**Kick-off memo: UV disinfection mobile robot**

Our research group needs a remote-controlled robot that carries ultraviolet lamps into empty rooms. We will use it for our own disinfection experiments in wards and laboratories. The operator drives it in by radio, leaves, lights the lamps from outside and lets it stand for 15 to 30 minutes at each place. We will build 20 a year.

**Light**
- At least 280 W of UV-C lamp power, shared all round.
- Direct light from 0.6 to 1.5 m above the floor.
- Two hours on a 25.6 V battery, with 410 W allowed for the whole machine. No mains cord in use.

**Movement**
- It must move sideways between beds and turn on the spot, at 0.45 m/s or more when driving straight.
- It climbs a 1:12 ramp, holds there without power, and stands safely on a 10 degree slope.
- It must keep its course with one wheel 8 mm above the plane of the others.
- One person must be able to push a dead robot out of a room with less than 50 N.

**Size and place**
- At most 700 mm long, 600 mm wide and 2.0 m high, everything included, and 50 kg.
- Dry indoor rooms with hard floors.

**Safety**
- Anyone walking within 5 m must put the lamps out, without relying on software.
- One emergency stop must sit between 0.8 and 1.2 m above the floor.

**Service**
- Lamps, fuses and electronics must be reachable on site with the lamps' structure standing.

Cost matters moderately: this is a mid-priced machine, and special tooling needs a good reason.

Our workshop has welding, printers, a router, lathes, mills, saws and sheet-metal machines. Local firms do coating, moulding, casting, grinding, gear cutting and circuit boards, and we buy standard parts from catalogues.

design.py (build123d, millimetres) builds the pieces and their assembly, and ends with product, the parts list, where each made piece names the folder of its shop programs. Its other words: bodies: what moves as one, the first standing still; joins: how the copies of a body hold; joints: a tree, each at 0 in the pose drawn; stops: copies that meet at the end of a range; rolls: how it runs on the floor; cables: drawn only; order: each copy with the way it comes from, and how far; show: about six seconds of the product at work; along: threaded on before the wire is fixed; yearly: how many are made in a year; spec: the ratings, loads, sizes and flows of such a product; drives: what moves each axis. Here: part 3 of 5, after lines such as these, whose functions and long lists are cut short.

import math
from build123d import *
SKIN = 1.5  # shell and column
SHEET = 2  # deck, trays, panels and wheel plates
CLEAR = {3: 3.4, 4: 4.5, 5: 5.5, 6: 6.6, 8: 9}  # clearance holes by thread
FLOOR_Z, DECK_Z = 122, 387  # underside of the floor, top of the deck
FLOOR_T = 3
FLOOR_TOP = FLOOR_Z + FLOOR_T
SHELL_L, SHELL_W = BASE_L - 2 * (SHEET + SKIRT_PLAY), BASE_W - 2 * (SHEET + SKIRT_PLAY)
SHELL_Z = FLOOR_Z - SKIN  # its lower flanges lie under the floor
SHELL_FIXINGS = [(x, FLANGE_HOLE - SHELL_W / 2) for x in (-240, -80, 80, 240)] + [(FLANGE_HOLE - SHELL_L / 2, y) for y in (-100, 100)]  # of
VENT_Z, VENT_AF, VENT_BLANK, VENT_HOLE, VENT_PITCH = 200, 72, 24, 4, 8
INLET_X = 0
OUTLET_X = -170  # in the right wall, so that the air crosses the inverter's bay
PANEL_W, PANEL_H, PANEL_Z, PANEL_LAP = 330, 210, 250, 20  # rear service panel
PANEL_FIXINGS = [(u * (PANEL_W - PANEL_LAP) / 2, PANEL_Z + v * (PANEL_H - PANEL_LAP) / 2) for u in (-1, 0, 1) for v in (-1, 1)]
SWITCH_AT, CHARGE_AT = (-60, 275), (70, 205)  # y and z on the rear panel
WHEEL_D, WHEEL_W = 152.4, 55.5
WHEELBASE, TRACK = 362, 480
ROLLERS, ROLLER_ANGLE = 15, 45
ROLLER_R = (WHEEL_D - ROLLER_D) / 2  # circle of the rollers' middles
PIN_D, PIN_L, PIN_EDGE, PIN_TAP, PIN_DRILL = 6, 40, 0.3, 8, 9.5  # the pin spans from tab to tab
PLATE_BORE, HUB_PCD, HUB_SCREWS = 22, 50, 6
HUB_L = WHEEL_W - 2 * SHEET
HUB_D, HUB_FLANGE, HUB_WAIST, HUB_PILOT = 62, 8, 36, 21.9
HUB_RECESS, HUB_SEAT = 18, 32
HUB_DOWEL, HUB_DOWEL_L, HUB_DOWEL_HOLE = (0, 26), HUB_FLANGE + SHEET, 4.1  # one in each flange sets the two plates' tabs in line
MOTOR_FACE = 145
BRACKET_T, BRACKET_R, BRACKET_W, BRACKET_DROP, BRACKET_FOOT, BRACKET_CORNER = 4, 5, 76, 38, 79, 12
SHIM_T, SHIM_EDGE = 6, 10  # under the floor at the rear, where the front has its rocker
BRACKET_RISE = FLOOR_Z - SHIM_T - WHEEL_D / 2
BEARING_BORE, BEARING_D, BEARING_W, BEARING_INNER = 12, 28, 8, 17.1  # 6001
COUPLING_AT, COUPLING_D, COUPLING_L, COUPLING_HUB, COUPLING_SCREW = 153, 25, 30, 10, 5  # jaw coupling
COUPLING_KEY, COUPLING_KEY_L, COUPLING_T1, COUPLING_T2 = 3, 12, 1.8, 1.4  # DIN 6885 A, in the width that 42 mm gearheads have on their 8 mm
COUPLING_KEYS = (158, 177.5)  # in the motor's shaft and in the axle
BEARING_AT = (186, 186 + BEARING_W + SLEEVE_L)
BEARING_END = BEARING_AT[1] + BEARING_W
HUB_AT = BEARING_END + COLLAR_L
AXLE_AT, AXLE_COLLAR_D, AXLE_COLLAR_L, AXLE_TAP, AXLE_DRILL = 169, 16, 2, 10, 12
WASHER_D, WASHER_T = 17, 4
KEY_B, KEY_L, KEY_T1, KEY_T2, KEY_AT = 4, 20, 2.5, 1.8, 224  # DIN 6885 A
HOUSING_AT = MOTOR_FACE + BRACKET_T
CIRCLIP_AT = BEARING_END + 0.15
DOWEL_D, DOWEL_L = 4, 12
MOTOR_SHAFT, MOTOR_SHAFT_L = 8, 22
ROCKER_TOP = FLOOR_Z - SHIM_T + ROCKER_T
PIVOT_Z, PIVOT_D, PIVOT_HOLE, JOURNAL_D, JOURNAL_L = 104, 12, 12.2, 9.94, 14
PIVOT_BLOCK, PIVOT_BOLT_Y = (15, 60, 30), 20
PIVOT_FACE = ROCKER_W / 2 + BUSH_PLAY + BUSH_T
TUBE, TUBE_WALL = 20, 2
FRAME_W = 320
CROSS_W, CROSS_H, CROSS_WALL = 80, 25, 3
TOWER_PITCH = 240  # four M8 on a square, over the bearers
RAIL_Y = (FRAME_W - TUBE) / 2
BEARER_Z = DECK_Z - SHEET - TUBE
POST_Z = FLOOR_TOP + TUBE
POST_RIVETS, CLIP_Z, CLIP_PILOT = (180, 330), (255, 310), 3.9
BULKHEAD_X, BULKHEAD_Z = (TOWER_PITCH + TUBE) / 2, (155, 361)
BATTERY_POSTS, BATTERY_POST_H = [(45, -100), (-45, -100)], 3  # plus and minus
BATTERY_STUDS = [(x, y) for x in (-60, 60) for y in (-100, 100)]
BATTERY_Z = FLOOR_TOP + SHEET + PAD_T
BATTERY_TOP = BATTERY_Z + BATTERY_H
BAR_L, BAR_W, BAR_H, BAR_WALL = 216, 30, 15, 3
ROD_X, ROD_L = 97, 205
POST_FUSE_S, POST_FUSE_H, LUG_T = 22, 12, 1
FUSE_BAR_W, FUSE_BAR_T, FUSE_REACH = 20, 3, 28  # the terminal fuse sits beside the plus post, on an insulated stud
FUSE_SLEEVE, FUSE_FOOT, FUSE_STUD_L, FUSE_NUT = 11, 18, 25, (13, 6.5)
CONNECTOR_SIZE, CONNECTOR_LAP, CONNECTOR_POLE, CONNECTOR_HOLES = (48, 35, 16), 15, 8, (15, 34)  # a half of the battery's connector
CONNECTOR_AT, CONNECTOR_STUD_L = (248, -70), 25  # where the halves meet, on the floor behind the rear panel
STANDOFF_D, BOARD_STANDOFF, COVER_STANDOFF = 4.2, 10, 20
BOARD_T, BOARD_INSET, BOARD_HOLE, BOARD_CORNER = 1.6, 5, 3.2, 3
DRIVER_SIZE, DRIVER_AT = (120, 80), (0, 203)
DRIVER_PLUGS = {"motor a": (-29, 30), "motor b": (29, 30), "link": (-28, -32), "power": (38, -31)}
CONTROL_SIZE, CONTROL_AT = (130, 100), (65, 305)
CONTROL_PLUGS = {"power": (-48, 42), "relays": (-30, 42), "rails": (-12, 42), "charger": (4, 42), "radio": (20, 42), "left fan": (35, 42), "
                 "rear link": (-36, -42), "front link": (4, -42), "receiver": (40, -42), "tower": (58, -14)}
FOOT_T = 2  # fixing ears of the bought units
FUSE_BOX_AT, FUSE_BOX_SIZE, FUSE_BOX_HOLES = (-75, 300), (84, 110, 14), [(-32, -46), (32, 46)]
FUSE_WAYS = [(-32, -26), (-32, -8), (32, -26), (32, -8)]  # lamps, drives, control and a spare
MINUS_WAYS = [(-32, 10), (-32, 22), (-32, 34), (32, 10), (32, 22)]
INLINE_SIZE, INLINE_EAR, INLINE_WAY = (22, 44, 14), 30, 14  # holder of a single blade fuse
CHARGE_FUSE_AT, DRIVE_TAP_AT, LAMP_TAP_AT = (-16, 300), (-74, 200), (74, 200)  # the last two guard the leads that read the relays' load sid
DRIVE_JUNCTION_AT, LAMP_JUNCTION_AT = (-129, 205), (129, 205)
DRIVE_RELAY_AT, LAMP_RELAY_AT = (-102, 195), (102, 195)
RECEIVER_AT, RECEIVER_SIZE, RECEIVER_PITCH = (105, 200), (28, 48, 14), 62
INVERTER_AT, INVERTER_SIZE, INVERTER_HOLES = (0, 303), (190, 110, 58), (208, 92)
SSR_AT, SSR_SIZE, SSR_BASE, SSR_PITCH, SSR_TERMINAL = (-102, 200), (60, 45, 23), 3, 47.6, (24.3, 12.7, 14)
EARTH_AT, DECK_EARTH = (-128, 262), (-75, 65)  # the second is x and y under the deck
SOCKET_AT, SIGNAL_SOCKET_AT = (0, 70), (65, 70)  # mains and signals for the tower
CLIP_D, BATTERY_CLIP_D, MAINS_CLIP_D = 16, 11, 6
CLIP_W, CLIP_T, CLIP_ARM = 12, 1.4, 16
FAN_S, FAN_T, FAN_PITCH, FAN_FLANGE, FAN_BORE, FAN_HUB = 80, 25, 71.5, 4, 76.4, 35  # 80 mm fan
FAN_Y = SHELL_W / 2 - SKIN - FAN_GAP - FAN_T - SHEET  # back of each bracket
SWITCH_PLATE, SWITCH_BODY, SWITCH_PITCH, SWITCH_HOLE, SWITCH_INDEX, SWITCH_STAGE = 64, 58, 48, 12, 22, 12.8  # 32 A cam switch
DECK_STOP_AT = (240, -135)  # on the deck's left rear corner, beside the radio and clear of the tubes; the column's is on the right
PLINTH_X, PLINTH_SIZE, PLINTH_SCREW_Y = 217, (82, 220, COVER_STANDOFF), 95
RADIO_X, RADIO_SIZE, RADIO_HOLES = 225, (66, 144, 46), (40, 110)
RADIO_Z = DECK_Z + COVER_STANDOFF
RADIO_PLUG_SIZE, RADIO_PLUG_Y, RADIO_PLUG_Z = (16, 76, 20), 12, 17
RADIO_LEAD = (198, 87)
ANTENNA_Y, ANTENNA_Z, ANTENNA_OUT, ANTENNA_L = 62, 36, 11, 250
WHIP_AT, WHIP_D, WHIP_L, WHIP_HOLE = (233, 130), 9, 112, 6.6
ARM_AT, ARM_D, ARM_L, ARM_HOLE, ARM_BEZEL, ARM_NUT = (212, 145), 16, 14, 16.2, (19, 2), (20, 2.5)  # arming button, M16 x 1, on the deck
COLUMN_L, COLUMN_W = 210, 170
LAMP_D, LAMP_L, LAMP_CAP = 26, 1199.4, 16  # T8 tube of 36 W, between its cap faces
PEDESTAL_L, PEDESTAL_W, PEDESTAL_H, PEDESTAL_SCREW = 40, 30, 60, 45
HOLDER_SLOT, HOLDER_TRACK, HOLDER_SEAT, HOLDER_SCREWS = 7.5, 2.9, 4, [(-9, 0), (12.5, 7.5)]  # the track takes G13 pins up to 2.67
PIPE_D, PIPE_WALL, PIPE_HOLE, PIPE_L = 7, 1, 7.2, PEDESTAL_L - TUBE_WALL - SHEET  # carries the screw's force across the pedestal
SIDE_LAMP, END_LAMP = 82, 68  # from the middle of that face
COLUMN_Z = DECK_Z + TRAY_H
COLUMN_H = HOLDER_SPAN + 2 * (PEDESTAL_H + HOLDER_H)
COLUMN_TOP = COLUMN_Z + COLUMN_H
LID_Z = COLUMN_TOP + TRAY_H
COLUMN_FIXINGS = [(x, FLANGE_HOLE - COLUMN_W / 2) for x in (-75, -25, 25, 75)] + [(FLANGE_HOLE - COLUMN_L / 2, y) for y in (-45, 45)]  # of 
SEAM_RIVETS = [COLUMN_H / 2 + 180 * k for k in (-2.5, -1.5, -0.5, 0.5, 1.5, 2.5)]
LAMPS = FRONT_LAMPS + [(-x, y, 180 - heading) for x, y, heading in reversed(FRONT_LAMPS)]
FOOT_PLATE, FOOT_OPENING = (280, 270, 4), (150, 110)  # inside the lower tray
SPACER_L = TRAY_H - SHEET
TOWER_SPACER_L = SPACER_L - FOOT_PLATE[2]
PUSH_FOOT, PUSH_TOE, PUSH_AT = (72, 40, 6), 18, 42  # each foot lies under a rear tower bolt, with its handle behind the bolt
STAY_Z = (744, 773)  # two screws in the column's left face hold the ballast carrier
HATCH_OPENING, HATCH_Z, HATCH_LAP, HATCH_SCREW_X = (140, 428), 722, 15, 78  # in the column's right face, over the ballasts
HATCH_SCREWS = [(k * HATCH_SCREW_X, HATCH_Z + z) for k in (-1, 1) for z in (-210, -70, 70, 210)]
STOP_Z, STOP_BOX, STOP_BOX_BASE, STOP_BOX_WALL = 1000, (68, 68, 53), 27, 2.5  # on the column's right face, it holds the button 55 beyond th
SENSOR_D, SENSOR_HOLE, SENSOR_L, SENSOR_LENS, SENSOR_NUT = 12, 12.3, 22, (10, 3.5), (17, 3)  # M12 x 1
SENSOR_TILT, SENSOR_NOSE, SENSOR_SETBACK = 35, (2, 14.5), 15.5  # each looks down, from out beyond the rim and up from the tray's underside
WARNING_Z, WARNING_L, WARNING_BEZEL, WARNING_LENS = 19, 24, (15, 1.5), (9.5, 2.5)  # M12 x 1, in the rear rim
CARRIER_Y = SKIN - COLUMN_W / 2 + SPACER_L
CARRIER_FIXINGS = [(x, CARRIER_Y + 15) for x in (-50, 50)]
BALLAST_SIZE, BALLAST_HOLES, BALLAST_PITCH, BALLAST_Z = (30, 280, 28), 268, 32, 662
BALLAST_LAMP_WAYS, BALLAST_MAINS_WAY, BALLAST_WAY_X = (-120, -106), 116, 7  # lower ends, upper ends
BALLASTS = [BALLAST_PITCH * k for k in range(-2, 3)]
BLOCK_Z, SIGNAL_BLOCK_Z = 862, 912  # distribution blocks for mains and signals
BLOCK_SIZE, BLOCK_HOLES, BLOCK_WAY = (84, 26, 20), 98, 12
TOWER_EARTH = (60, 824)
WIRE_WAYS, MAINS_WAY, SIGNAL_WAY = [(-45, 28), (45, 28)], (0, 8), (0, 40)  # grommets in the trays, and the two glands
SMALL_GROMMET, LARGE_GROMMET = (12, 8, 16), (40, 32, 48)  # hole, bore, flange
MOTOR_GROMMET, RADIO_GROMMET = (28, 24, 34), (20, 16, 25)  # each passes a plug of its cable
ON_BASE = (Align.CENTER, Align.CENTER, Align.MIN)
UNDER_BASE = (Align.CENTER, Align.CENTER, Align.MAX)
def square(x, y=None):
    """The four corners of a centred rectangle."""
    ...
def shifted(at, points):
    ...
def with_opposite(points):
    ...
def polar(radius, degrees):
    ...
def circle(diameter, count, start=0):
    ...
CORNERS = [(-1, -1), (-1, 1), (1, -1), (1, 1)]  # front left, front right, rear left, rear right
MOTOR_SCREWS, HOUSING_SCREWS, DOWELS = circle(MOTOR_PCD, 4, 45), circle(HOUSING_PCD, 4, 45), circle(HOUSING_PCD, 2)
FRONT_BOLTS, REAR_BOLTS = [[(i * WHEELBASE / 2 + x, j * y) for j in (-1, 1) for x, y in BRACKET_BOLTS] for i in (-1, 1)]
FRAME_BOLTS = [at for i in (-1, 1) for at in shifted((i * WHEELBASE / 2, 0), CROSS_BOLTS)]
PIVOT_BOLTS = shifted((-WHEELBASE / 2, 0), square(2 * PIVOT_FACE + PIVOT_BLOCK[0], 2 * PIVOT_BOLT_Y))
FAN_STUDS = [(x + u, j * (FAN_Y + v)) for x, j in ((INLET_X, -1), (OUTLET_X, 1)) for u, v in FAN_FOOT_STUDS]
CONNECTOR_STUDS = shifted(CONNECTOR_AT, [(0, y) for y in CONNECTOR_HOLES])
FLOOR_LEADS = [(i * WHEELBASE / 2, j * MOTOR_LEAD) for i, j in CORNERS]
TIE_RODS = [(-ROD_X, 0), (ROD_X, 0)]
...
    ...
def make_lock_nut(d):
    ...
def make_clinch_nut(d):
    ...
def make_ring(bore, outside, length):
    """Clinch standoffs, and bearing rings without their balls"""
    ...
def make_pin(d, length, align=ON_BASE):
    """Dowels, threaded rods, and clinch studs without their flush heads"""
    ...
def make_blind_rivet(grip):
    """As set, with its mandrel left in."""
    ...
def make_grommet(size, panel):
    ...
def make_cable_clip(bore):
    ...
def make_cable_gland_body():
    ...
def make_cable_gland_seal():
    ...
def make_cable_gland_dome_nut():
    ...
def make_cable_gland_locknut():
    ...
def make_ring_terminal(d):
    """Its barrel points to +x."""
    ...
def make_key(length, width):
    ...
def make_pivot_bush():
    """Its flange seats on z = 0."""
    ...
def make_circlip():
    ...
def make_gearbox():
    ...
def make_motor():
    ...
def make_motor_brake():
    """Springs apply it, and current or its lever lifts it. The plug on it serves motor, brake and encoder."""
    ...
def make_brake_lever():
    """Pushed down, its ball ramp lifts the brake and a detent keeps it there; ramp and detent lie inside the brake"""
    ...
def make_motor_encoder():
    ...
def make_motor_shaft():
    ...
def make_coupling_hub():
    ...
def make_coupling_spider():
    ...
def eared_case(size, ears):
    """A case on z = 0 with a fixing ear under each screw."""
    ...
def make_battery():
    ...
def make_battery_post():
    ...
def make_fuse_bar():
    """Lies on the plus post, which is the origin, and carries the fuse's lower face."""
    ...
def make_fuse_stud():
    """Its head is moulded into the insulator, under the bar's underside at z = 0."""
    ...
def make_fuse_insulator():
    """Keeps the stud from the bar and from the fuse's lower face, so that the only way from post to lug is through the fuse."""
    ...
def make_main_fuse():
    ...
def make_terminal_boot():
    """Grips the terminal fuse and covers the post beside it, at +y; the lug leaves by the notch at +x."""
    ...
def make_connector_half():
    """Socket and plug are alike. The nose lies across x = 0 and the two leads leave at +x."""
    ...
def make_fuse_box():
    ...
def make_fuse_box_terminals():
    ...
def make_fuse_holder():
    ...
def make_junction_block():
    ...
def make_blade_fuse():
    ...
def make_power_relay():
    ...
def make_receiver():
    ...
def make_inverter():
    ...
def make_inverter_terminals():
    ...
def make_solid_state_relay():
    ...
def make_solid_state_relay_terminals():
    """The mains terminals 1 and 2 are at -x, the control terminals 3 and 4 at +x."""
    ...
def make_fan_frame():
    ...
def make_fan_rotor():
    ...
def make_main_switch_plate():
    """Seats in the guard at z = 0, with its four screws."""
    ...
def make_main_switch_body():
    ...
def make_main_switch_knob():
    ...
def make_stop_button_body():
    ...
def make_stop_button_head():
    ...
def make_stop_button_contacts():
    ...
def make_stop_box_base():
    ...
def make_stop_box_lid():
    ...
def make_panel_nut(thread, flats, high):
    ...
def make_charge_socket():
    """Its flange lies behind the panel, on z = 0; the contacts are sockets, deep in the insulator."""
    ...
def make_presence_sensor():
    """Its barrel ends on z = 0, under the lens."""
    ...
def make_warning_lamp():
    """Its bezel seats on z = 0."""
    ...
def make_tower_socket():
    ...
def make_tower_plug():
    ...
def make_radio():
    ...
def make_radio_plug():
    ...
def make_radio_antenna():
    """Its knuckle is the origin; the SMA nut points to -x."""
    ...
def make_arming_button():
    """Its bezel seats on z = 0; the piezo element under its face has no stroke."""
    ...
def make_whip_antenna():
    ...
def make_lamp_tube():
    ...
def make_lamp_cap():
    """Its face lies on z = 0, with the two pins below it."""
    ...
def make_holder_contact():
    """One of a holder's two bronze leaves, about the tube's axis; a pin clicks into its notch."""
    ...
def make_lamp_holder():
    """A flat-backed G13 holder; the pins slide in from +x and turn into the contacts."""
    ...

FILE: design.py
def make_ballast():
    width, length, high = BALLAST_SIZE
    with BuildPart() as ballast:
        Box(width, length - 26, high, align=ON_BASE)
        fillet(ballast.edges().filter_by(Axis.Y).group_by(Axis.Z)[-1], 2)
        Box(width, length, FOOT_T, align=ON_BASE)
        with GridLocations(0, BALLAST_HOLES, 1, 2):
            Hole(CLEAR[4] / 2)
        ways = [(k * BALLAST_WAY_X, y) for y in BALLAST_LAMP_WAYS for k in (-1, 1)] + [(0, BALLAST_MAINS_WAY)]
        extrude(holes(6, ways, Plane.XY.offset(high)), -2, mode=Mode.SUBTRACT)  # push-in terminals
    return ballast.part


def make_distribution_block():
    with BuildPart() as block:
        add(eared_case(BLOCK_SIZE, [(-BLOCK_HOLES / 2, 0), (BLOCK_HOLES / 2, 0)]))
        with Locations((0, 0, BLOCK_SIZE[2])):
            with GridLocations(BLOCK_WAY, BLOCK_WAY, 5, 2):
                Cylinder(3.5, 2, align=UNDER_BASE, mode=Mode.SUBTRACT)  # push-in terminals
    return block.part


# Places of all copies, by piece


def frame(origin, x, z):
    return Location(Plane(origin, x, z))


def on(place, points, z=0, turn=Rot()):
    return [place * Pos(x, y, z) * turn for x, y in points]


def within(places, *inner):
    return [place * step for place in places for step in inner]

def along(*heights):
    return [Pos(0, 0, z) for z in heights]


GROUND, FLIP, OVER, ROUND = Pos(), Rot(180, 0, 0), Rot(0, 180, 0), Rot(0, 0, 180)
TO_X = Rot(0, 90, 0)  # lays a screw's axis along +x
PLACES = {}

# Each drive has z outboard along its axle and y up
DRIVES = [frame((i * WHEELBASE / 2, 0, WHEEL_D / 2), (-j, 0, 0), (0, j, 0)) for i, j in CORNERS]
HANDS = [-i * j for i, j in CORNERS]
FRONT_DRIVES, REAR_DRIVES = DRIVES[:2], DRIVES[2:]
GEAR_MOTOR = ["Gearbox", "Motor", "Motor shaft", "Motor brake", "Motor encoder"]
PIVOT, PIVOT_ENDS = Pos(-WHEELBASE / 2, 0, PIVOT_Z), [Pos(-WHEELBASE / 2, 0, 0) * turn * Pos(PIVOT_FACE, 0, 0) for turn in (ROUND, GROUND)]
PLATE_FACES = [Pos(0, 0, (TRACK - HUB_L) / 2) * OVER, Pos(0, 0, (TRACK + HUB_L) / 2)]
COUPLING_ENDS = [Pos(0, 0, COUPLING_AT), Pos(0, 0, COUPLING_AT + COUPLING_L) * FLIP]
ROLLER_PLACES = [drive * Pos(0, 0, TRACK / 2) * Rot(0, 0, 180 + 360 * k / ROLLERS) * Pos(0, ROLLER_R, 0) * Rot(0, hand * ROLLER_ANGLE, 0) for drive, hand in zip(DRIVES, HANDS) for k in range(ROLLERS)]
for name in ("Motor bracket", *GEAR_MOTOR):
    PLACES[name] = within(DRIVES, *along(MOTOR_FACE))
for name in ("Roller core", "Roller tread", "Roller pin"):
    PLACES[name] = ROLLER_PLACES
PLACES |= {
    "Brake lever": [motor * (GROUND if hand > 0 else ROUND) for motor, hand in zip(PLACES["Motor brake"], HANDS)],  # each points to its end of the robot
    "Bracket shim": within(REAR_DRIVES, frame((0, BRACKET_RISE, 0), (-1, 0, 0), (0, 1, 0))),
    "Bracket nut": on(GROUND, REAR_BOLTS, FLOOR_TOP + CROSS_WALL),
    "Bracket bolt, thread lock": on(GROUND, REAR_BOLTS, FLOOR_Z - SHIM_T - BRACKET_T, FLIP),
    "Rocker beam": [Pos(-WHEELBASE / 2, 0, ROCKER_TOP) * OVER],
    "Rocker shaft": [PIVOT * TO_X],
    "Rocker stud": on(GROUND, FRONT_BOLTS, ROCKER_TOP, FLIP),
    "Rocker nut": on(GROUND, FRONT_BOLTS, FLOOR_Z - SHIM_T - BRACKET_T, FLIP),
    "Pivot block": within(PIVOT_ENDS, *along(FLOOR_Z)),
    "Pivot bush": within(PIVOT_ENDS, Pos(0, 0, PIVOT_Z) * TO_X * FLIP),
    "Pivot nut": on(GROUND, PIVOT_BOLTS, FLOOR_TOP),
    "Pivot bolt, thread lock": on(GROUND, PIVOT_BOLTS, FLOOR_Z - PIVOT_BLOCK[2], FLIP),
    "Motor screw, thread lock": within(DRIVES, *on(GROUND, MOTOR_SCREWS, HOUSING_AT)),
    "Bearing housing": within(DRIVES, *along(HOUSING_AT)),
    "Housing screw, thread lock": within(DRIVES, *on(GROUND, HOUSING_SCREWS, MOTOR_FACE, FLIP)),
    "Housing dowel": within(DRIVES, *on(GROUND, DOWELS, MOTOR_FACE)),
    "Coupling hub": within(DRIVES, *COUPLING_ENDS),
    "Coupling spider": within(DRIVES, *along(COUPLING_AT + COUPLING_HUB)),
    "Coupling screw, thread lock": within(within(DRIVES, *COUPLING_ENDS), Pos(MOTOR_SHAFT / 2 - COUPLING_T1 + COUPLING_KEY + 6, 0, COUPLING_SCREW) * TO_X),
    "Coupling key": within(DRIVES, *[frame((MOTOR_SHAFT / 2 - COUPLING_T1, 0, z), (0, 0, 1), (1, 0, 0)) for z in COUPLING_KEYS]),
    "Stub axle": within(DRIVES, *along(AXLE_AT)),
    "Bearing inner ring": within(DRIVES, *along(*BEARING_AT)),
    "Bearing outer ring": within(DRIVES, *along(*BEARING_AT)),
    "Bearing sleeve": within(DRIVES, *along(BEARING_AT[0] + BEARING_W)),
    "Bearing circlip": within(DRIVES, *along(CIRCLIP_AT)),
    "Wheel key": within(DRIVES, frame((BEARING_BORE / 2 - KEY_T1, 0, KEY_AT), (0, 0, 1), (1, 0, 0))),
    "Wheel hub": within(DRIVES, *along(HUB_AT)),
    "Hub collar": within(DRIVES, *along(BEARING_END)),
    "Hub dowel": within(within(DRIVES, *PLATE_FACES), Pos(*HUB_DOWEL, -HUB_FLANGE)),
    "Wheel washer": within(DRIVES, *along(HUB_AT + HUB_SEAT)),
    "Wheel screw, thread lock": within(DRIVES, *along(HUB_AT + HUB_SEAT + WASHER_T)),
    "Left wheel plate": within([drive for drive, hand in zip(DRIVES, HANDS) if hand < 0], *PLATE_FACES),
    "Right wheel plate": within([drive for drive, hand in zip(DRIVES, HANDS) if hand > 0], *PLATE_FACES),
    "Hub screw, thread lock": within(within(DRIVES, *PLATE_FACES), *on(GROUND, circle(HUB_PCD, HUB_SCREWS), SHEET)),
    "Roller screw, thread lock": within(within(ROLLER_PLACES, GROUND, FLIP), *along(PIN_L / 2 + SHEET)),
}

# Frame, floor and battery
FRAME_POSTS = square(TOWER_PITCH, 2 * RAIL_Y)
PLUS_POST, MINUS_POST = on(GROUND, BATTERY_POSTS, BATTERY_TOP + BATTERY_POST_H)
FUSE_SEAT = PLUS_POST * Pos(-FUSE_REACH, 0, 0)
BATTERY_LUGS = [FUSE_SEAT * Pos(0, 0, FUSE_BAR_T + POST_FUSE_H), MINUS_POST]
CONNECTOR = Pos(*CONNECTOR_AT, FLOOR_TOP + CONNECTOR_SIZE[2] / 2) * Rot(0, 0, 90)
CLIP_SEATS, UPPER_SEATS = [[frame((x, math.copysign(FRAME_W / 2, y), z), (0, 0, -1), (0, y, 0)) for x, y in FRAME_POSTS] for z in CLIP_Z]
PLACES |= {
    "Floor plate": along(FLOOR_Z),
    "Frame nut": on(GROUND, FRAME_BOLTS, FLOOR_TOP + CROSS_WALL),
    "Frame bolt, thread lock": on(GROUND, FRAME_BOLTS, FLOOR_Z, FLIP),
    "Floor grommet": on(GROUND, FLOOR_LEADS, FLOOR_TOP + CROSS_WALL),
    "Cross member": on(GROUND, [(-WHEELBASE / 2, 0), (WHEELBASE / 2, 0)], FLOOR_TOP, Rot(0, 0, 90)),
    "Bottom rail": on(GROUND, [((CROSS_W - WHEELBASE) / 2, y) for y in (-RAIL_Y, RAIL_Y)], FLOOR_TOP + TUBE / 2, TO_X),
    "Frame post": on(GROUND, FRAME_POSTS, POST_Z),
    "Tower bearer": on(GROUND, [(-TOWER_PITCH / 2, 0), (TOWER_PITCH / 2, 0)], BEARER_Z + TUBE / 2, Rot(0, 0, 90)),
    "Top rail": on(GROUND, [((TUBE - TOWER_PITCH) / 2, y) for y in (-RAIL_Y, RAIL_Y)], BEARER_Z + TUBE / 2, TO_X),
    "Cable clip": within(CLIP_SEATS, Pos(-CLIP_ARM, 0)),
    "Mains clip": [UPPER_SEATS[1] * Pos(-CLIP_ARM, 0)],
    "Battery clip": [UPPER_SEATS[2] * Pos(-CLIP_ARM, 0)],
    "Signal clip": [UPPER_SEATS[3] * Pos(-CLIP_ARM, 0)],
    "Clip screw": within(CLIP_SEATS + UPPER_SEATS[1:], *along(2 * CLIP_T + 0.2)),
    "Battery tray": along(FLOOR_TOP),
    "Tray stud": on(GROUND, BATTERY_STUDS, FLOOR_TOP + SHEET, FLIP),
    "Tray nut": on(GROUND, BATTERY_STUDS, FLOOR_Z, FLIP),
    "Battery pad": along(FLOOR_TOP + SHEET),
    "Battery": along(BATTERY_Z),
    "Battery post": on(GROUND, BATTERY_POSTS, BATTERY_TOP),
    "Fuse bar": [PLUS_POST],
    "Fuse insulator": [FUSE_SEAT],
    "Fuse stud": [FUSE_SEAT],
    "Main fuse": within([FUSE_SEAT], *along(FUSE_BAR_T)),
    "Fuse nut": within(BATTERY_LUGS[:1], *along(LUG_T)),
    "Terminal boot": [FUSE_SEAT * Rot(0, 0, -90)],
    "Battery lug": within(BATTERY_LUGS, Rot(0, 0, -90)),
    "Plus bolt": within([PLUS_POST], *along(FUSE_BAR_T)),
    "Minus bolt": within(BATTERY_LUGS[1:], *along(LUG_T)),
    "Battery bar": along(BATTERY_TOP),
    "Battery socket": [CONNECTOR],
    "Battery plug": [CONNECTOR * OVER],
    "Connector stud": on(GROUND, CONNECTOR_STUDS, FLOOR_Z),
    "Connector nut": on(GROUND, CONNECTOR_STUDS, FLOOR_TOP + CONNECTOR_SIZE[2]),
    "Tie rod": on(GROUND, TIE_RODS, (FLOOR_Z + BATTERY_TOP + BAR_WALL + ROD_L) / 2),
    "Tie rod nut": on(GROUND, TIE_RODS, FLOOR_Z, FLIP) + on(GROUND, TIE_RODS, BATTERY_TOP + BAR_WALL),
}

# Each bulkhead has z out of its face, toward the robot's end, and y up
REAR = frame((BULKHEAD_X + SHEET, 0, 0), (0, 1, 0), (1, 0, 0))
FRONT = ROUND * REAR
BOARD_Z = BOARD_STANDOFF - SHEET
SSR_SEAT = on(FRONT, [SSR_AT], turn=Rot(0, 0, -90))  # mains end up, control end down
PLACES |= {
    "Front bulkhead": [FRONT * Pos(0, 0, -SHEET)],
    "Rear bulkhead": [REAR * Pos(0, 0, -SHEET)],
    "Bulkhead rivet": on(FRONT, BULKHEAD_RIVETS) + on(REAR, BULKHEAD_RIVETS),
    "Front standoff": on(FRONT, DRIVER_STANDOFFS, -SHEET),
    "Rear standoff": on(REAR, REAR_STANDOFFS, -SHEET),
    "Driver board": on(FRONT, [DRIVER_AT], BOARD_Z) + on(REAR, [DRIVER_AT], BOARD_Z),
    "Control board": on(REAR, [CONTROL_AT], BOARD_Z),
    "Board screw": on(FRONT, DRIVER_STANDOFFS, BOARD_Z + BOARD_T) + on(REAR, REAR_STANDOFFS, BOARD_Z + BOARD_T),
    "Front unit nut": on(FRONT, FRONT_FIXINGS + SSR_FIXINGS, -SHEET, FLIP),
    "Rear unit nut": on(REAR, REAR_FIXINGS, -SHEET, FLIP),
    "Front unit screw": on(FRONT, FRONT_FIXINGS, FOOT_T) + on(FRONT, SSR_FIXINGS, SSR_BASE),
    "Rear unit screw": on(REAR, REAR_FIXINGS, FOOT_T),
    "Inverter": on(FRONT, [INVERTER_AT]),
    "Inverter terminals": on(FRONT, [INVERTER_AT]),
    "Solid state relay": SSR_SEAT,
    "Solid state relay terminals": SSR_SEAT,
    "Power relay": on(FRONT, [LAMP_RELAY_AT]) + on(REAR, [DRIVE_RELAY_AT]),
    "Fuse box": on(REAR, [FUSE_BOX_AT]),
    "Fuse box terminals": on(REAR, [FUSE_BOX_AT]),
    "Receiver": on(REAR, [RECEIVER_AT]),
    "Junction block": on(FRONT, [LAMP_JUNCTION_AT]) + on(REAR, [DRIVE_JUNCTION_AT]),
    "Tap fuse holder": on(FRONT, [LAMP_TAP_AT]) + on(REAR, [DRIVE_TAP_AT]),
    "Tap fuse": on(FRONT, [LAMP_TAP_AT], INLINE_SIZE[2]) + on(REAR, [DRIVE_TAP_AT], INLINE_SIZE[2]),
    "Charge fuse holder": on(REAR, [CHARGE_FUSE_AT]),
    "Charge fuse": on(REAR, [CHARGE_FUSE_AT], INLINE_SIZE[2]),
}
for name, (x, y) in zip(("Inverter fuse", "Drive fuse", "Control fuse"), FUSE_WAYS):
    PLACES[name] = on(REAR, shifted(FUSE_BOX_AT, [(x / 2.5, y)]), FUSE_BOX_SIZE[2])

# Shell, fans and rear panel; the left fan draws in and the right one blows out
HALVES = [GROUND, ROUND]
FAN_FEET = [Pos(INLET_X, -FAN_Y, FLOOR_TOP) * ROUND, Pos(OUTLET_X, FAN_Y, FLOOR_TOP)]
FAN_SEATS = within(FAN_FEET, frame((0, SHEET, VENT_Z - FLOOR_TOP), (-1, 0, 0), (0, 1, 0)))
PANEL = frame((SHELL_L / 2 + SHEET, 0, 0), (0, 1, 0), (1, 0, 0))
for name in ("Fan frame", "Fan rotor"):
    PLACES[name] = [FAN_SEATS[0], FAN_SEATS[1] * Pos(0, 0, FAN_T) * OVER]
for name in ("Main switch plate", "Main switch body", "Main switch knob"):
    PLACES[name] = on(PANEL, [SWITCH_AT], SHEET)
PLACES |= {
    "Front shell": along(SHELL_Z),
    "Rear shell": within([ROUND], *along(SHELL_Z)),
    "Shell nut": on(GROUND, with_opposite(SHELL_FIXINGS), FLOOR_TOP),
    "Shell screw": on(GROUND, with_opposite(SHELL_FIXINGS), SHELL_Z, FLIP),
    "Fan bracket": FAN_FEET,
    "Fan foot stud": on(GROUND, FAN_STUDS, FLOOR_Z),
    "Fan foot nut": on(GROUND, FAN_STUDS, FLOOR_TOP + SHEET),
    "Fan stud": within(FAN_SEATS, *on(GROUND, square(FAN_PITCH), -SHEET)),
    "Fan nut": within(FAN_SEATS, *on(GROUND, square(FAN_PITCH), FAN_FLANGE)),
    "Rear panel": on(PANEL, [(0, PANEL_Z)], -SHEET),
    "Panel nut": on(PANEL, PANEL_FIXINGS, -SHEET - SKIN, FLIP),
    "Panel screw": on(PANEL, PANEL_FIXINGS),
    "Main switch screw": on(PANEL, shifted(SWITCH_AT, square(SWITCH_PITCH)), SHEET + FOOT_T),
    "Switch guard": on(PANEL, [SWITCH_AT]),
    "Charge socket": on(PANEL, [CHARGE_AT], -SHEET),
    "Charge socket nut": on(PANEL, [CHARGE_AT]),
}

# Deck and radio
RADIO_PLUG_AT = (RADIO_X - (RADIO_SIZE[0] + RADIO_PLUG_SIZE[0]) / 2, RADIO_PLUG_Y, RADIO_Z + RADIO_PLUG_Z)
PLACES |= {
    "Deck": [Pos(0, 0, DECK_Z) * OVER],
    "Deck screw, thread lock": on(GROUND, DECK_SCREWS, DECK_Z),
    "Deck grommet": on(GROUND, [RADIO_LEAD], DECK_Z) + on(GROUND, [RADIO_LEAD], RADIO_Z),
    "Tower socket": on(GROUND, [SOCKET_AT], DECK_Z),
    "Tower plug": on(GROUND, [SOCKET_AT], DECK_Z),
    "Signal socket": on(GROUND, [SIGNAL_SOCKET_AT], DECK_Z),
    "Signal plug": on(GROUND, [SIGNAL_SOCKET_AT], DECK_Z),
    "Socket nut": on(GROUND, SOCKET_SCREWS, DECK_Z - SHEET, FLIP),
    "Socket screw": on(GROUND, SOCKET_SCREWS, DECK_Z + FOOT_T),
    "Plinth standoff": on(GROUND, PLINTH_SCREWS, DECK_Z - SHEET),
    "Radio plinth": [Pos(PLINTH_X, 0, RADIO_Z) * OVER],
    "Plinth screw": on(GROUND, PLINTH_SCREWS, RADIO_Z),
    "Radio": [Pos(RADIO_X, 0, RADIO_Z)],
    "Radio screw": on(GROUND, RADIO_SCREWS, RADIO_Z - SHEET, FLIP),
    "Radio plug": [Pos(*RADIO_PLUG_AT)],
    "Radio antenna": on(GROUND, [(RADIO_X + RADIO_SIZE[0] / 2 + ANTENNA_OUT, y) for y in (-ANTENNA_Y, ANTENNA_Y)], RADIO_Z + ANTENNA_Z),
    "Whip antenna": on(GROUND, [WHIP_AT], DECK_Z),
    "Whip nut": on(GROUND, [WHIP_AT], DECK_Z - SHEET, FLIP),
    "Arming button": on(GROUND, [ARM_AT], DECK_Z),
    "Arming button nut": on(GROUND, [ARM_AT], DECK_Z - SHEET, FLIP),
}

# Tower; each pedestal has x outward and z toward its tube, the ten lower ones first
COLUMN_ENDS = [Pos(0, 0, COLUMN_Z), Pos(0, 0, COLUMN_TOP)]
CARRIER = frame((0, CARRIER_Y + SHEET, 0), (-1, 0, 0), (0, 1, 0))
RIGHT_FACE = frame((0, COLUMN_W / 2, 0), (-1, 0, 0), (0, 1, 0))
SENSOR_BRACKETS = within([Pos(0, 0, COLUMN_TOP + SHEET)], *SENSOR_FEET)
SENSOR_SEATS = within(SENSOR_BRACKETS, SENSOR_SEAT)
WARNING_SEAT = Pos(*WARNING_LAMP[:2], COLUMN_TOP + WARNING_Z) * TO_X
STOP_SEATS = on(GROUND, [DECK_STOP_AT], DECK_Z) + on(RIGHT_FACE, [(0, STOP_Z)], STOP_BOX[2])
HEADINGS = [Rot(0, 0, heading) for _, _, heading in LAMPS]
FEET = [end * Pos(*at) * heading * turn for end, turn in zip(COLUMN_ENDS, (GROUND, FLIP)) for at, heading in zip(PEDESTALS, HEADINGS)]
STAYS = [frame((0, SKIN - COLUMN_W / 2, z), (1, 0, 0), (0, 1, 0)) for z in STAY_Z]
UPPER_POSTS = on(GROUND, square(TOWER_PITCH), COLUMN_TOP + SHEET)
PUSH_SEATS = on(GROUND, [(TOWER_PITCH / 2, k * TOWER_PITCH / 2) for k in (-1, 1)], COLUMN_Z)
AT_SEAM = [x * y < 0 and abs(y) == END_LAMP for x, y, _ in LAMPS] * 2  # these holder screws pass two sheets
EARTH_STUDS = on(FRONT, [EARTH_AT]) + on(CARRIER, [(-TOWER_EARTH[0], TOWER_EARTH[1])]) + on(GROUND, [DECK_EARTH], DECK_Z - SHEET, FLIP)
EARTH_LUGS = [EARTH_STUDS[0] * Rot(0, 0, 90), EARTH_STUDS[0] * Pos(0, 0, LUG_T) * ROUND, EARTH_STUDS[1] * Rot(0, 0, 90), EARTH_STUDS[2]]
PLACES |= {
    "Tower spacer": on(GROUND, square(TOWER_PITCH), DECK_Z),
    "Tower bolt": [Pos(x, y, COLUMN_Z + PUSH_FOOT[2] * (x > 0)) for x, y in square(TOWER_PITCH)],  # the rear ones hold the push handles too
    "Handle foot": PUSH_SEATS,
    "Push handle": within(PUSH_SEATS, Pos(PUSH_AT, 0, PUSH_FOOT[2])),
    "Handle screw, thread lock": within(PUSH_SEATS, Pos(PUSH_AT, 0, 0) * FLIP),
    "Lower tray": [COLUMN_ENDS[0] * OVER],
    "Upper tray": COLUMN_ENDS[1:],
    "Left column": COLUMN_ENDS[:1],
    "Right column": [COLUMN_ENDS[0] * ROUND],
    "Flange nut": within(HALVES, *on(COLUMN_ENDS[0], COLUMN_FIXINGS, SKIN), *on(COLUMN_ENDS[1], COLUMN_FIXINGS, -SKIN, FLIP)),
    "Foot plate": along(DECK_Z + TOWER_SPACER_L),
    "Foot screw": on(GROUND, with_opposite(COLUMN_FIXINGS), DECK_Z + TOWER_SPACER_L, FLIP),
    "Column screw": on(COLUMN_ENDS[1], with_opposite(COLUMN_FIXINGS), SHEET),
    "Seam rivet": within(HALVES, *[Pos(COLUMN_L / 2, -END_LAMP, COLUMN_Z + z) * TO_X for z in SEAM_RIVETS]),
    "Holder pedestal": FEET,
    "Lamp holder": within(FEET, *along(PEDESTAL_H)),
    "Holder contact": within(within(FEET, *along(PEDESTAL_H)), *CONTACT_PLACES),
    "Holder adapter": within(FEET, *along(PEDESTAL_H)),
    "Adapter screw": within(FEET, *on(GROUND, HOLDER_SCREWS, PEDESTAL_H + HOLDER_SEAT)),
    "Holder sleeve": within(FEET, Pos(PEDESTAL_L / 2 - PIPE_L, 0, PEDESTAL_SCREW) * TO_X),
    "Holder screw": within(FEET, Pos(PEDESTAL_L / 2, 0, PEDESTAL_SCREW) * TO_X),
    "Holder nut": [foot * Pos(-PEDESTAL_L / 2 - SKIN * (1 + seam), 0, PEDESTAL_SCREW) * TO_X * FLIP for foot, seam in zip(FEET, AT_SEAM)],
    "Foot grommet": FEET[:len(LAMPS)],
    "Tray grommet": FEET[len(LAMPS):],
    "Loom grommet": on(COLUMN_ENDS[0], WIRE_WAYS) + on(COLUMN_ENDS[1], WIRE_WAYS, SHEET),
    "Lamp tube": [Pos(*axis, COLUMN_Z + COLUMN_H / 2) * heading for axis, heading in zip(LAMP_AXES, HEADINGS)],
    "Ballast carrier": [Pos(0, CARRIER_Y, COLUMN_Z)],
    "Carrier foot nut": on(COLUMN_ENDS[0], CARRIER_FIXINGS, SHEET),
    "Carrier screw": on(COLUMN_ENDS[0], CARRIER_FIXINGS, -SHEET, FLIP),
    "Ballast": on(CARRIER, [(-x, BALLAST_Z) for x in BALLASTS]),
    "Distribution block": on(CARRIER, [(0, BLOCK_Z)]),
    "Signal block": on(CARRIER, [(0, SIGNAL_BLOCK_Z)]),
    "Column hatch": on(RIGHT_FACE, [(0, HATCH_Z)]),
    "Hatch nut": on(RIGHT_FACE, HATCH_SCREWS, -SKIN, FLIP),
    "Hatch screw": on(RIGHT_FACE, HATCH_SCREWS, SKIN),
    "Stop box base": on(RIGHT_FACE, [(0, STOP_Z)]),
    "Stop box lid": on(RIGHT_FACE, [(0, STOP_Z)]),
    "Stop box nut": on(RIGHT_FACE, STOP_BOX_FIXINGS, -SKIN, FLIP),
    "Stop box screw": on(RIGHT_FACE, STOP_BOX_FIXINGS, STOP_BOX_WALL),
    "Stop box grommet": on(RIGHT_FACE, STOP_ENTRY),
    "Stop button nut": [seat * Pos(0, 0, -panel) * FLIP for seat, panel in zip(STOP_SEATS, (SHEET, STOP_BOX_WALL))],
    "Sensor bracket": SENSOR_BRACKETS,
    "Sensor bracket nut": on(COLUMN_ENDS[1], SENSOR_SCREWS, 2 * SHEET),
    "Sensor bracket screw": on(COLUMN_ENDS[1], SENSOR_SCREWS, 0, FLIP),
    "Presence sensor": within(SENSOR_SEATS, *along(SENSOR_SETBACK)),
    "Sensor nut": within(SENSOR_SEATS, GROUND, Pos(0, 0, -SHEET) * FLIP),
    "Warning lamp": [WARNING_SEAT],
    "Rim nut": within([WARNING_SEAT], Pos(0, 0, -SHEET) * FLIP),
    "Ballast nut": on(CARRIER, BALLAST_FIXINGS, -SHEET, FLIP),
    "Ballast screw": on(CARRIER, BALLAST_FIXINGS, FOOT_T),
    "Earth stud": within(EARTH_STUDS, *along(-SHEET)),
    "Earth lug": EARTH_LUGS,
    "Earth nut": [EARTH_STUDS[0] * Pos(0, 0, 2 * LUG_T), *within(EARTH_STUDS[1:], *along(LUG_T))],
    "Spacer post": STAYS + UPPER_POSTS,
    "Stay stud": within(STAYS, Pos(0, 0, SPACER_L + SHEET) * FLIP),
    "Stay screw, thread lock": within(STAYS, Pos(0, 0, -SKIN) * FLIP),
    "Post screw, thread lock": within(UPPER_POSTS, Pos(0, 0, -SHEET) * FLIP) + within(UPPER_POSTS, *along(SPACER_L + SHEET)),
    "Top lid": along(LID_Z),
    "Cover standoff": on(GROUND, COVER_SCREWS, LID_Z),
    "Top cover": [Pos(0, 0, LID_Z + SHEET + COVER_STANDOFF) * OVER],
    "Cover screw": on(GROUND, COVER_SCREWS, LID_Z + SHEET + COVER_STANDOFF),
}
for name in ("Cable gland body", "Cable gland seal", "Cable gland dome nut", "Cable gland locknut"):
    PLACES[name] = on(COLUMN_ENDS[0], [MAINS_WAY, SIGNAL_WAY])
for name in ("Stop button body", "Stop button head", "Stop button contacts"):
    PLACES[name] = STOP_SEATS
PLACES["Lamp cap"] = within(within(PLACES["Lamp tube"], GROUND, FLIP), *along(-LAMP_L / 2))

if __name__ == "__main__":
    m3_screw, m4_screw, m5_screw, m6_screw = make_button_screw(3, 8), make_button_screw(4, 10), make_cap_screw(5, 12), make_button_screw(6, 12)
    m4_short, m4_nut, m6_nut, m4_clinch, m4_stud = make_button_screw(4, 8), make_lock_nut(4), make_lock_nut(6), make_clinch_nut(4), make_pin(4, 12)
    short_standoff, long_standoff = make_ring(3, STANDOFF_D, BOARD_STANDOFF), make_ring(3, STANDOFF_D, COVER_STANDOFF)
    m6_clinch, m12_nut, connector_half, fuse_holder = make_clinch_nut(6), make_panel_nut(SENSOR_D, *SENSOR_NUT), make_connector_half(), make_fuse_holder()
    assembly = Compound(children=[
        *(PLACES["Left wheel plate"] * make_wheel_plate_left()),  # Left wheel plate
        *(PLACES["Right wheel plate"] * make_wheel_plate_right()),  # Right wheel plate
        *(PLACES["Wheel hub"] * make_wheel_hub()),  # Wheel hub
        *(PLACES["Hub dowel"] * make_pin(DOWEL_D, HUB_DOWEL_L)),  # Hub dowel
        *(PLACES["Hub collar"] * make_hub_collar()),  # Hub collar
        *(PLACES["Hub screw, thread lock"] * m4_screw),  # Hub screw, thread lock
        *(PLACES["Roller core"] * make_roller_core()),  # Roller core
        *(PLACES["Roller tread"] * make_roller_tread()),  # Roller tread
        *(PLACES["Roller pin"] * make_roller_pin()),  # Roller pin
        *(PLACES["Roller screw, thread lock"] * m3_screw),  # Roller screw, thread lock
        *(PLACES["Wheel key"] * make_key(KEY_L, KEY_B)),  # Wheel key
        *(PLACES["Wheel washer"] * make_wheel_washer()),  # Wheel washer
        *(PLACES["Wheel screw, thread lock"] * m5_screw),  # Wheel screw, thread lock
        *(PLACES["Stub axle"] * make_stub_axle()),  # Stub axle
        *(PLACES["Bearing inner ring"] * make_ring(BEARING_BORE, BEARING_INNER, BEARING_W)),  # Bearing inner ring
        *(PLACES["Bearing outer ring"] * make_ring(BEARING_INNER + 0.6, BEARING_D, BEARING_W)),  # Bearing outer ring
        *(PLACES["Bearing sleeve"] * make_bearing_sleeve()),  # Bearing sleeve
        *(PLACES["Bearing circlip"] * make_circlip()),  # Bearing circlip
        *(PLACES["Bearing housing"] * make_bearing_housing()),  # Bearing housing
        *(PLACES["Housing dowel"] * make_pin(DOWEL_D, DOWEL_L)),  # Housing dowel
        *(PLACES["Housing screw, thread lock"] * m5_screw),  # Housing screw, thread lock
        *(PLACES["Coupling hub"] * make_coupling_hub()),  # Coupling hub
        *(PLACES["Coupling spider"] * make_coupling_spider()),  # Coupling spider

        *(PLACES["Coupling key"] * make_key(COUPLING_KEY_L, COUPLING_KEY)),  # Coupling key
        *(PLACES["Coupling screw, thread lock"] * make_set_screw()),  # Coupling screw, thread lock
        *(PLACES["Gearbox"] * make_gearbox()),  # Gearbox
        *(PLACES["Motor"] * make_motor()),  # Motor
        *(PLACES["Motor shaft"] * make_motor_shaft()),  # Motor shaft
        *(PLACES["Motor brake"] * make_motor_brake()),  # Motor brake
        *(PLACES["Brake lever"] * make_brake_lever()),  # Brake lever
        *(PLACES["Motor encoder"] * make_motor_encoder()),  # Motor encoder
        *(PLACES["Motor screw, thread lock"] * m4_screw),  # Motor screw, thread lock
        *(PLACES["Motor bracket"] * make_motor_bracket()),  # Motor bracket
        *(PLACES["Bracket nut"] * m6_clinch),  # Bracket nut
        *(PLACES["Bracket shim"] * make_bracket_shim()),  # Bracket shim
        *(PLACES["Bracket bolt, thread lock"] * make_cap_screw(6, 20)),  # Bracket bolt, thread lock
        *(PLACES["Rocker beam"] * make_rocker_beam()),  # Rocker beam
        *(PLACES["Rocker shaft"] * make_rocker_shaft()),  # Rocker shaft
        *(PLACES["Rocker stud"] * make_pin(6, 16)),  # Rocker stud
        *(PLACES["Rocker nut"] * m6_nut),  # Rocker nut
        *(PLACES["Pivot block"] * make_pivot_block()),  # Pivot block
        *(PLACES["Pivot bush"] * make_pivot_bush()),  # Pivot bush
        *(PLACES["Pivot nut"] * m6_clinch),  # Pivot nut
        *(PLACES["Pivot bolt, thread lock"] * make_cap_screw(6, 40)),  # Pivot bolt, thread lock
        *(PLACES["Floor plate"] * make_floor_plate()),  # Floor plate
        *(PLACES["Frame nut"] * m6_clinch),  # Frame nut
        *(PLACES["Frame bolt, thread lock"] * m6_screw),  # Frame bolt, thread lock
        *(PLACES["Floor grommet"] * make_grommet(MOTOR_GROMMET, FLOOR_T + CROSS_WALL)),  # Floor grommet
        *(PLACES["Cross member"] * make_cross_member()),  # Cross member
        *(PLACES["Bottom rail"] * make_bottom_rail()),  # Bottom rail
        *(PLACES["Frame post"] * make_frame_post()),  # Frame post
        *(PLACES["Tower bearer"] * make_tower_bearer()),  # Tower bearer
        *(PLACES["Top rail"] * make_top_rail()),  # Top rail
        *(PLACES["Cable clip"] * make_cable_clip(CLIP_D)),  # Cable clip
        *(PLACES["Mains clip"] * make_cable_clip(MAINS_CLIP_D)),  # Mains clip
        *(PLACES["Battery clip"] * make_cable_clip(BATTERY_CLIP_D)),  # Battery clip
        *(PLACES["Signal clip"] * make_cable_clip(BATTERY_CLIP_D)),  # Signal clip
        *(PLACES["Clip screw"] * make_clip_screw()),  # Clip screw
        *(PLACES["Battery tray"] * make_battery_tray()),  # Battery tray
        *(PLACES["Tray stud"] * m4_stud),  # Tray stud
        *(PLACES["Tray nut"] * m4_nut),  # Tray nut
        *(PLACES["Battery pad"] * make_battery_pad()),  # Battery pad
        *(PLACES["Battery"] * make_battery()),  # Battery
        *(PLACES["Battery post"] * make_battery_post()),  # Battery post
        *(PLACES["Fuse bar"] * make_fuse_bar()),  # Fuse bar
        *(PLACES["Fuse insulator"] * make_fuse_insulator()),  # Fuse insulator
        *(PLACES["Fuse stud"] * make_fuse_stud()),  # Fuse stud
        *(PLACES["Fuse nut"] * make_panel_nut(8, *FUSE_NUT)),  # Fuse nut
        *(PLACES["Main fuse"] * make_main_fuse()),  # Main fuse
        *(PLACES["Terminal boot"] * make_terminal_boot()),  # Terminal boot
        *(PLACES["Battery lug"] * make_ring_terminal(8)),  # Battery lug
        *(PLACES["Plus bolt"] * make_cap_screw(8, 16)),  # Plus bolt
        *(PLACES["Minus bolt"] * make_cap_screw(8, 12)),  # Minus bolt
        *(PLACES["Battery bar"] * make_battery_bar()),  # Battery bar
        *(PLACES["Battery socket"] * connector_half),  # Battery socket
        *(PLACES["Battery plug"] * connector_half),  # Battery plug
        *(PLACES["Connector stud"] * make_pin(4, CONNECTOR_STUD_L)),  # Connector stud
        *(PLACES["Connector nut"] * m4_nut),  # Connector nut
        *(PLACES["Tie rod"] * make_pin(6, ROD_L, UNDER_BASE)),  # Tie rod
        *(PLACES["Tie rod nut"] * m6_nut),  # Tie rod nut
        *(PLACES["Front bulkhead"] * make_front_bulkhead()),  # Front bulkhead
        *(PLACES["Rear bulkhead"] * make_rear_bulkhead()),  # Rear bulkhead
        *(PLACES["Bulkhead rivet"] * make_blind_rivet(SHEET + TUBE_WALL)),  # Bulkhead rivet
        *(PLACES["Front standoff"] * short_standoff),  # Front standoff
        *(PLACES["Rear standoff"] * short_standoff),  # Rear standoff
        *(PLACES["Driver board"] * make_driver_board()),  # Driver board
        *(PLACES["Control board"] * make_control_board()),  # Control board
        *(PLACES["Board screw"] * m3_screw),  # Board screw
        *(PLACES["Front unit nut"] * m4_clinch),  # Front unit nut
        *(PLACES["Rear unit nut"] * m4_clinch),  # Rear unit nut
        *(PLACES["Front unit screw"] * m4_short),  # Front unit screw
        *(PLACES["Rear unit screw"] * m4_short),  # Rear unit screw
        *(PLACES["Inverter"] * make_inverter()),  # Inverter
        *(PLACES["Inverter terminals"] * make_inverter_terminals()),  # Inverter terminals
        *(PLACES["Solid state relay"] * make_solid_state_relay()),  # Solid state relay
        *(PLACES["Solid state relay terminals"] * make_solid_state_relay_terminals()),  # Solid state relay terminals
        *(PLACES["Power relay"] * make_power_relay()),  # Power relay
        *(PLACES["Fuse box"] * make_fuse_box()),  # Fuse box
        *(PLACES["Fuse box terminals"] * make_fuse_box_terminals()),  # Fuse box terminals
        *(PLACES["Inverter fuse"] * make_blade_fuse()),  # Inverter fuse
        *(PLACES["Drive fuse"] * make_blade_fuse()),  # Drive fuse
        *(PLACES["Control fuse"] * make_blade_fuse()),  # Control fuse
        *(PLACES["Junction block"] * make_junction_block()),  # Junction block
        *(PLACES["Tap fuse holder"] * fuse_holder),  # Tap fuse holder
        *(PLACES["Tap fuse"] * make_blade_fuse()),  # Tap fuse
        *(PLACES["Charge fuse holder"] * fuse_holder),  # Charge fuse holder
        *(PLACES["Charge fuse"] * make_blade_fuse()),  # Charge fuse
        *(PLACES["Receiver"] * make_receiver()),  # Receiver
        *(PLACES["Earth stud"] * m4_stud),  # Earth stud
        *(PLACES["Earth lug"] * make_ring_terminal(4)),  # Earth lug
        *(PLACES["Earth nut"] * m4_nut),  # Earth nut
        *(PLACES["Front shell"] * make_front_shell()),  # Front shell
        *(PLACES["Rear shell"] * make_rear_shell()),  # Rear shell
        *(PLACES["Shell nut"] * m4_clinch),  # Shell nut
        *(PLACES["Shell screw"] * m4_short),  # Shell screw
        *(PLACES["Fan bracket"] * make_fan_bracket()),  # Fan bracket
        *(PLACES["Fan foot stud"] * m4_stud),  # Fan foot stud
        *(PLACES["Fan foot nut"] * m4_nut),  # Fan foot nut
        *(PLACES["Fan frame"] * make_fan_frame()),  # Fan frame
        *(PLACES["Fan rotor"] * make_fan_rotor()),  # Fan rotor
        *(PLACES["Fan stud"] * m4_stud),  # Fan stud
        *(PLACES["Fan nut"] * m4_nut),  # Fan nut
        *(PLACES["Rear panel"] * make_rear_panel()),  # Rear panel
        *(PLACES["Panel nut"] * m4_clinch),  # Panel nut
        *(PLACES["Panel screw"] * m4_short),  # Panel screw
        *(PLACES["Switch guard"] * make_switch_guard()),  # Switch guard
        *(PLACES["Main switch plate"] * make_main_switch_plate()),  # Main switch plate
        *(PLACES["Main switch body"] * make_main_switch_body()),  # Main switch body
        *(PLACES["Main switch knob"] * make_main_switch_knob()),  # Main switch knob
        *(PLACES["Main switch screw"] * make_button_screw(4, 16)),  # Main switch screw
        *(PLACES["Stop button body"] * make_stop_button_body()),  # Stop button body
        *(PLACES["Stop button head"] * make_stop_button_head()),  # Stop button head
        *(PLACES["Stop button nut"] * make_panel_nut(22, 26, 6)),  # Stop button nut
        *(PLACES["Stop button contacts"] * make_stop_button_contacts()),  # Stop button contacts
        *(PLACES["Stop box base"] * make_stop_box_base()),  # Stop box base
        *(PLACES["Stop box lid"] * make_stop_box_lid()),  # Stop box lid
        *(PLACES["Stop box nut"] * m4_clinch),  # Stop box nut
        *(PLACES["Stop box screw"] * m4_short),  # Stop box screw
        *(PLACES["Stop box grommet"] * make_grommet(SMALL_GROMMET, SKIN)),  # Stop box grommet
        *(PLACES["Charge socket"] * make_charge_socket()),  # Charge socket
        *(PLACES["Charge socket nut"] * make_panel_nut(20, 23, 2)),  # Charge socket nut
        *(PLACES["Deck"] * make_deck()),  # Deck
        *(PLACES["Deck screw, thread lock"] * m6_screw),  # Deck screw, thread lock
        *(PLACES["Deck grommet"] * make_grommet(RADIO_GROMMET, SHEET)),  # Deck grommet
        *(PLACES["Tower socket"] * make_tower_socket()),  # Tower socket
        *(PLACES["Tower plug"] * make_tower_plug()),  # Tower plug
        *(PLACES["Signal socket"] * make_tower_socket()),  # Signal socket
        *(PLACES["Signal plug"] * make_tower_plug()),  # Signal plug
        *(PLACES["Socket nut"] * m4_clinch),  # Socket nut
        *(PLACES["Socket screw"] * m4_short),  # Socket screw
        *(PLACES["Plinth standoff"] * long_standoff),  # Plinth standoff
        *(PLACES["Radio plinth"] * make_radio_plinth()),  # Radio plinth
        *(PLACES["Plinth screw"] * m3_screw),  # Plinth screw
        *(PLACES["Radio"] * make_radio()),  # Radio
        *(PLACES["Radio screw"] * m3_screw),  # Radio screw
        *(PLACES["Radio plug"] * make_radio_plug()),  # Radio plug
        *(PLACES["Radio antenna"] * make_radio_antenna()),  # Radio antenna
        *(PLACES["Whip antenna"] * make_whip_antenna()),  # Whip antenna
        *(PLACES["Whip nut"] * m6_nut),  # Whip nut
        *(PLACES["Arming button"] * make_arming_button()),  # Arming button
        *(PLACES["Arming button nut"] * make_panel_nut(ARM_D, *ARM_NUT)),  # Arming button nut
        *(PLACES["Tower spacer"] * make_tower_spacer()),  # Tower spacer
        *(PLACES["Tower bolt"] * make_button_screw(8, 55)),  # Tower bolt
        *(PLACES["Handle foot"] * make_handle_foot()),  # Handle foot
        *(PLACES["Push handle"] * make_push_handle()),  # Push handle
        *(PLACES["Handle screw, thread lock"] * make_cap_screw(8, 20)),  # Handle screw, thread lock
        *(PLACES["Lower tray"] * make_lower_tray()),  # Lower tray
        *(PLACES["Foot plate"] * make_foot_plate()),  # Foot plate
        *(PLACES["Foot screw"] * m4_screw),  # Foot screw
        *(PLACES["Cable gland body"] * make_cable_gland_body()),  # Cable gland body
        *(PLACES["Cable gland seal"] * make_cable_gland_seal()),  # Cable gland seal
        *(PLACES["Cable gland dome nut"] * make_cable_gland_dome_nut()),  # Cable gland dome nut
        *(PLACES["Cable gland locknut"] * make_cable_gland_locknut()),  # Cable gland locknut
        *(PLACES["Upper tray"] * make_upper_tray()),  # Upper tray
        *(PLACES["Sensor bracket"] * make_sensor_bracket()),  # Sensor bracket
        *(PLACES["Sensor bracket nut"] * m4_clinch),  # Sensor bracket nut
        *(PLACES["Sensor bracket screw"] * m4_short),  # Sensor bracket screw
        *(PLACES["Presence sensor"] * make_presence_sensor()),  # Presence sensor
        *(PLACES["Sensor nut"] * m12_nut),  # Sensor nut
        *(PLACES["Warning lamp"] * make_warning_lamp()),  # Warning lamp
        *(PLACES["Rim nut"] * m12_nut),  # Rim nut
        *(PLACES["Left column"] * make_left_column()),  # Left column
        *(PLACES["Right column"] * make_right_column()),  # Right column
        *(PLACES["Column hatch"] * make_column_hatch()),  # Column hatch
        *(PLACES["Hatch nut"] * m4_clinch),  # Hatch nut
        *(PLACES["Hatch screw"] * m4_short),  # Hatch screw
        *(PLACES["Flange nut"] * m4_clinch),  # Flange nut
        *(PLACES["Column screw"] * m4_short),  # Column screw
        *(PLACES["Seam rivet"] * make_blind_rivet(2 * SKIN)),  # Seam rivet
        *(PLACES["Holder pedestal"] * make_holder_pedestal()),  # Holder pedestal
        *(PLACES["Holder adapter"] * make_holder_adapter()),  # Holder adapter
        *(PLACES["Adapter screw"] * m3_screw),  # Adapter screw
        *(PLACES["Lamp holder"] * make_lamp_holder()),  # Lamp holder
        *(PLACES["Holder contact"] * make_holder_contact()),  # Holder contact
        *(PLACES["Holder sleeve"] * make_holder_sleeve()),  # Holder sleeve
        *(PLACES["Holder screw"] * make_button_screw(4, 45)),  # Holder screw
        *(PLACES["Holder nut"] * m4_clinch),  # Holder nut
        *(PLACES["Foot grommet"] * make_grommet(SMALL_GROMMET, SHEET + FOOT_PLATE[2])),  # Foot grommet
        *(PLACES["Tray grommet"] * make_grommet(SMALL_GROMMET, SHEET)),  # Tray grommet
        *(PLACES["Loom grommet"] * make_grommet(LARGE_GROMMET, SHEET)),  # Loom grommet
        *(PLACES["Lamp tube"] * make_lamp_tube()),  # Lamp tube
        *(PLACES["Lamp cap"] * make_lamp_cap()),  # Lamp cap
        *(PLACES["Ballast carrier"] * make_ballast_carrier()),  # Ballast carrier
        *(PLACES["Carrier foot nut"] * m4_clinch),  # Carrier foot nut
        *(PLACES["Carrier screw"] * m4_short),  # Carrier screw
        *(PLACES["Ballast"] * make_ballast()),  # Ballast
        *(PLACES["Distribution block"] * make_distribution_block()),  # Distribution block
        *(PLACES["Signal block"] * make_distribution_block()),  # Signal block
        *(PLACES["Ballast nut"] * m4_clinch),  # Ballast nut
        *(PLACES["Ballast screw"] * m4_short),  # Ballast screw
        *(PLACES["Spacer post"] * make_spacer_post()),  # Spacer post
        *(PLACES["Stay stud"] * make_pin(6, 12)),  # Stay stud
        *(PLACES["Stay screw, thread lock"] * m6_screw),  # Stay screw, thread lock
        *(PLACES["Post screw, thread lock"] * m6_screw),  # Post screw, thread lock
        *(PLACES["Top lid"] * make_top_lid()),  # Top lid
        *(PLACES["Cover standoff"] * long_standoff),  # Cover standoff
        *(PLACES["Top cover"] * make_top_cover()),  # Top cover
        *(PLACES["Cover screw"] * m3_screw),  # Cover screw
    ])

# Wiring. A terminal is (across, z, out) on its bulkhead; leads rise from it to a layer, cross in that layer and come down again.
BEND = 3.5  # radius of a cable's bends, in diameters
MAIN, HEAVY, DRIVE, CHARGE, MAINS, SIGNAL = 5.5, 4.2, 3.6, 3, 2.6, 1.8  # single cores of 6, 4, 2.5, 1.5, 1 and 0.35 mm2
MOTOR_CORD, LINK_CORD, RADIO_CORD, FAN_CORD, COAX = 5.2, 5, 4, 2.5, 2.8
TOWER_CORD, BALLAST_CORD, LAMP_CORD = 6.4, 5, 3.4  # the lamp cord is a pair of 0.5 mm2 in FEP
SIGNAL_CORD, SENSOR_CORD, STOP_CORD = 5.6, 4, 4.4  # seven cores of 0.35 mm2, five of 0.25 and four of 0.35
LOOP_Z, LOOP_W = 200, 40  # the rear panel's leads hang in loops, so that it can be laid down with its switch wired
DECK_LOOP = (-99, 230)  # x and z; the mains leads hang in a loop ahead of the battery, so that the deck can be lifted
PAST_TOWER_PLUG = (113, 311)  # across and z; three leads bend here, clear of those that rise from the tower's plug
PLUG_OUT = BOARD_Z + BOARD_T + 7
SIGNAL_PITCH, SUPPLY_PITCH, RAIL_PITCH, POWER_PITCH = 2.5, 3.96, 3, 5  # JST XH, JST VH, Molex Micro-Fit and XT30


def cable(d, colour, *corners):
    """Straight runs between the corners, with a bend at each."""
    points = [Vector(p) for p in corners]
    ways = [(b - a).normalized() for a, b in zip(points, points[1:])]
    through = [(points[0], ways[0])]
    for corner, before, after in zip(points[1:], ways, ways[1:]):
        lead = BEND * d * math.tan(math.radians(before.get_angle(after)) / 2)
        through += [(corner - before * lead, before), (corner + after * lead, after)]
    through.append((points[-1], ways[-1]))
    return {"d": d, "finish": f"{colour} plastic", "through": [["chassis", listed(p), listed(way)] for p, way in through]}


def listed(vector):
    return [round(v, 4) for v in vector]


def spot(place, x=0, y=0, z=0):
    return (place * Pos(x, y, z)).position


def rise(plate, terminal, layer):
    return [spot(plate, *terminal), spot(plate, *terminal[:2], layer)]


def drop(plate, terminal, layer):
    return rise(plate, terminal, layer)[::-1]


def link(d, colour, plate, start, end, layer):
    return cable(d, colour, *rise(plate, start, layer), *drop(plate, end, layer))


def lane(side, radius, degrees, bore=CLIP_D, level=0):
    """A place in the lower or upper cable clips on the left (-1) or right (1) of the frame, as y and z."""
    out, up = polar(radius, degrees)
    return side * (FRAME_W / 2 + CLIP_T + bore / 2 + out), CLIP_Z[level] + CLIP_ARM + up


def to_lane(plate, terminal, layer, yz, *ties):
    return rise(plate, terminal, layer) + [spot(plate, *tie, layer) for tie in ties] + [(spot(plate, z=layer).X, *yz)]


def trunk(d, colour, start, rear_layer, yz, front_layer, end, *ties):
    return cable(d, colour, *to_lane(REAR, start, rear_layer, yz, *ties), *to_lane(FRONT, end, front_layer, yz)[::-1])


def terminal(at, offset, out, aside=0):
    return at[0] + offset[0] + aside, at[1] + offset[1], out


def control(plug, pin=0, pitch=SIGNAL_PITCH):
    return terminal(CONTROL_AT, CONTROL_PLUGS[plug], PLUG_OUT, pin * pitch)


def driver(plug, pin=0):
    return terminal(DRIVER_AT, DRIVER_PLUGS[plug], PLUG_OUT, pin * POWER_PITCH)


def fused(way):
    return terminal(FUSE_BOX_AT, FUSE_WAYS[way], FUSE_BOX_SIZE[2] + 4)


def minus(way):
    return terminal(FUSE_BOX_AT, MINUS_WAYS[way], FUSE_BOX_SIZE[2] + 4)
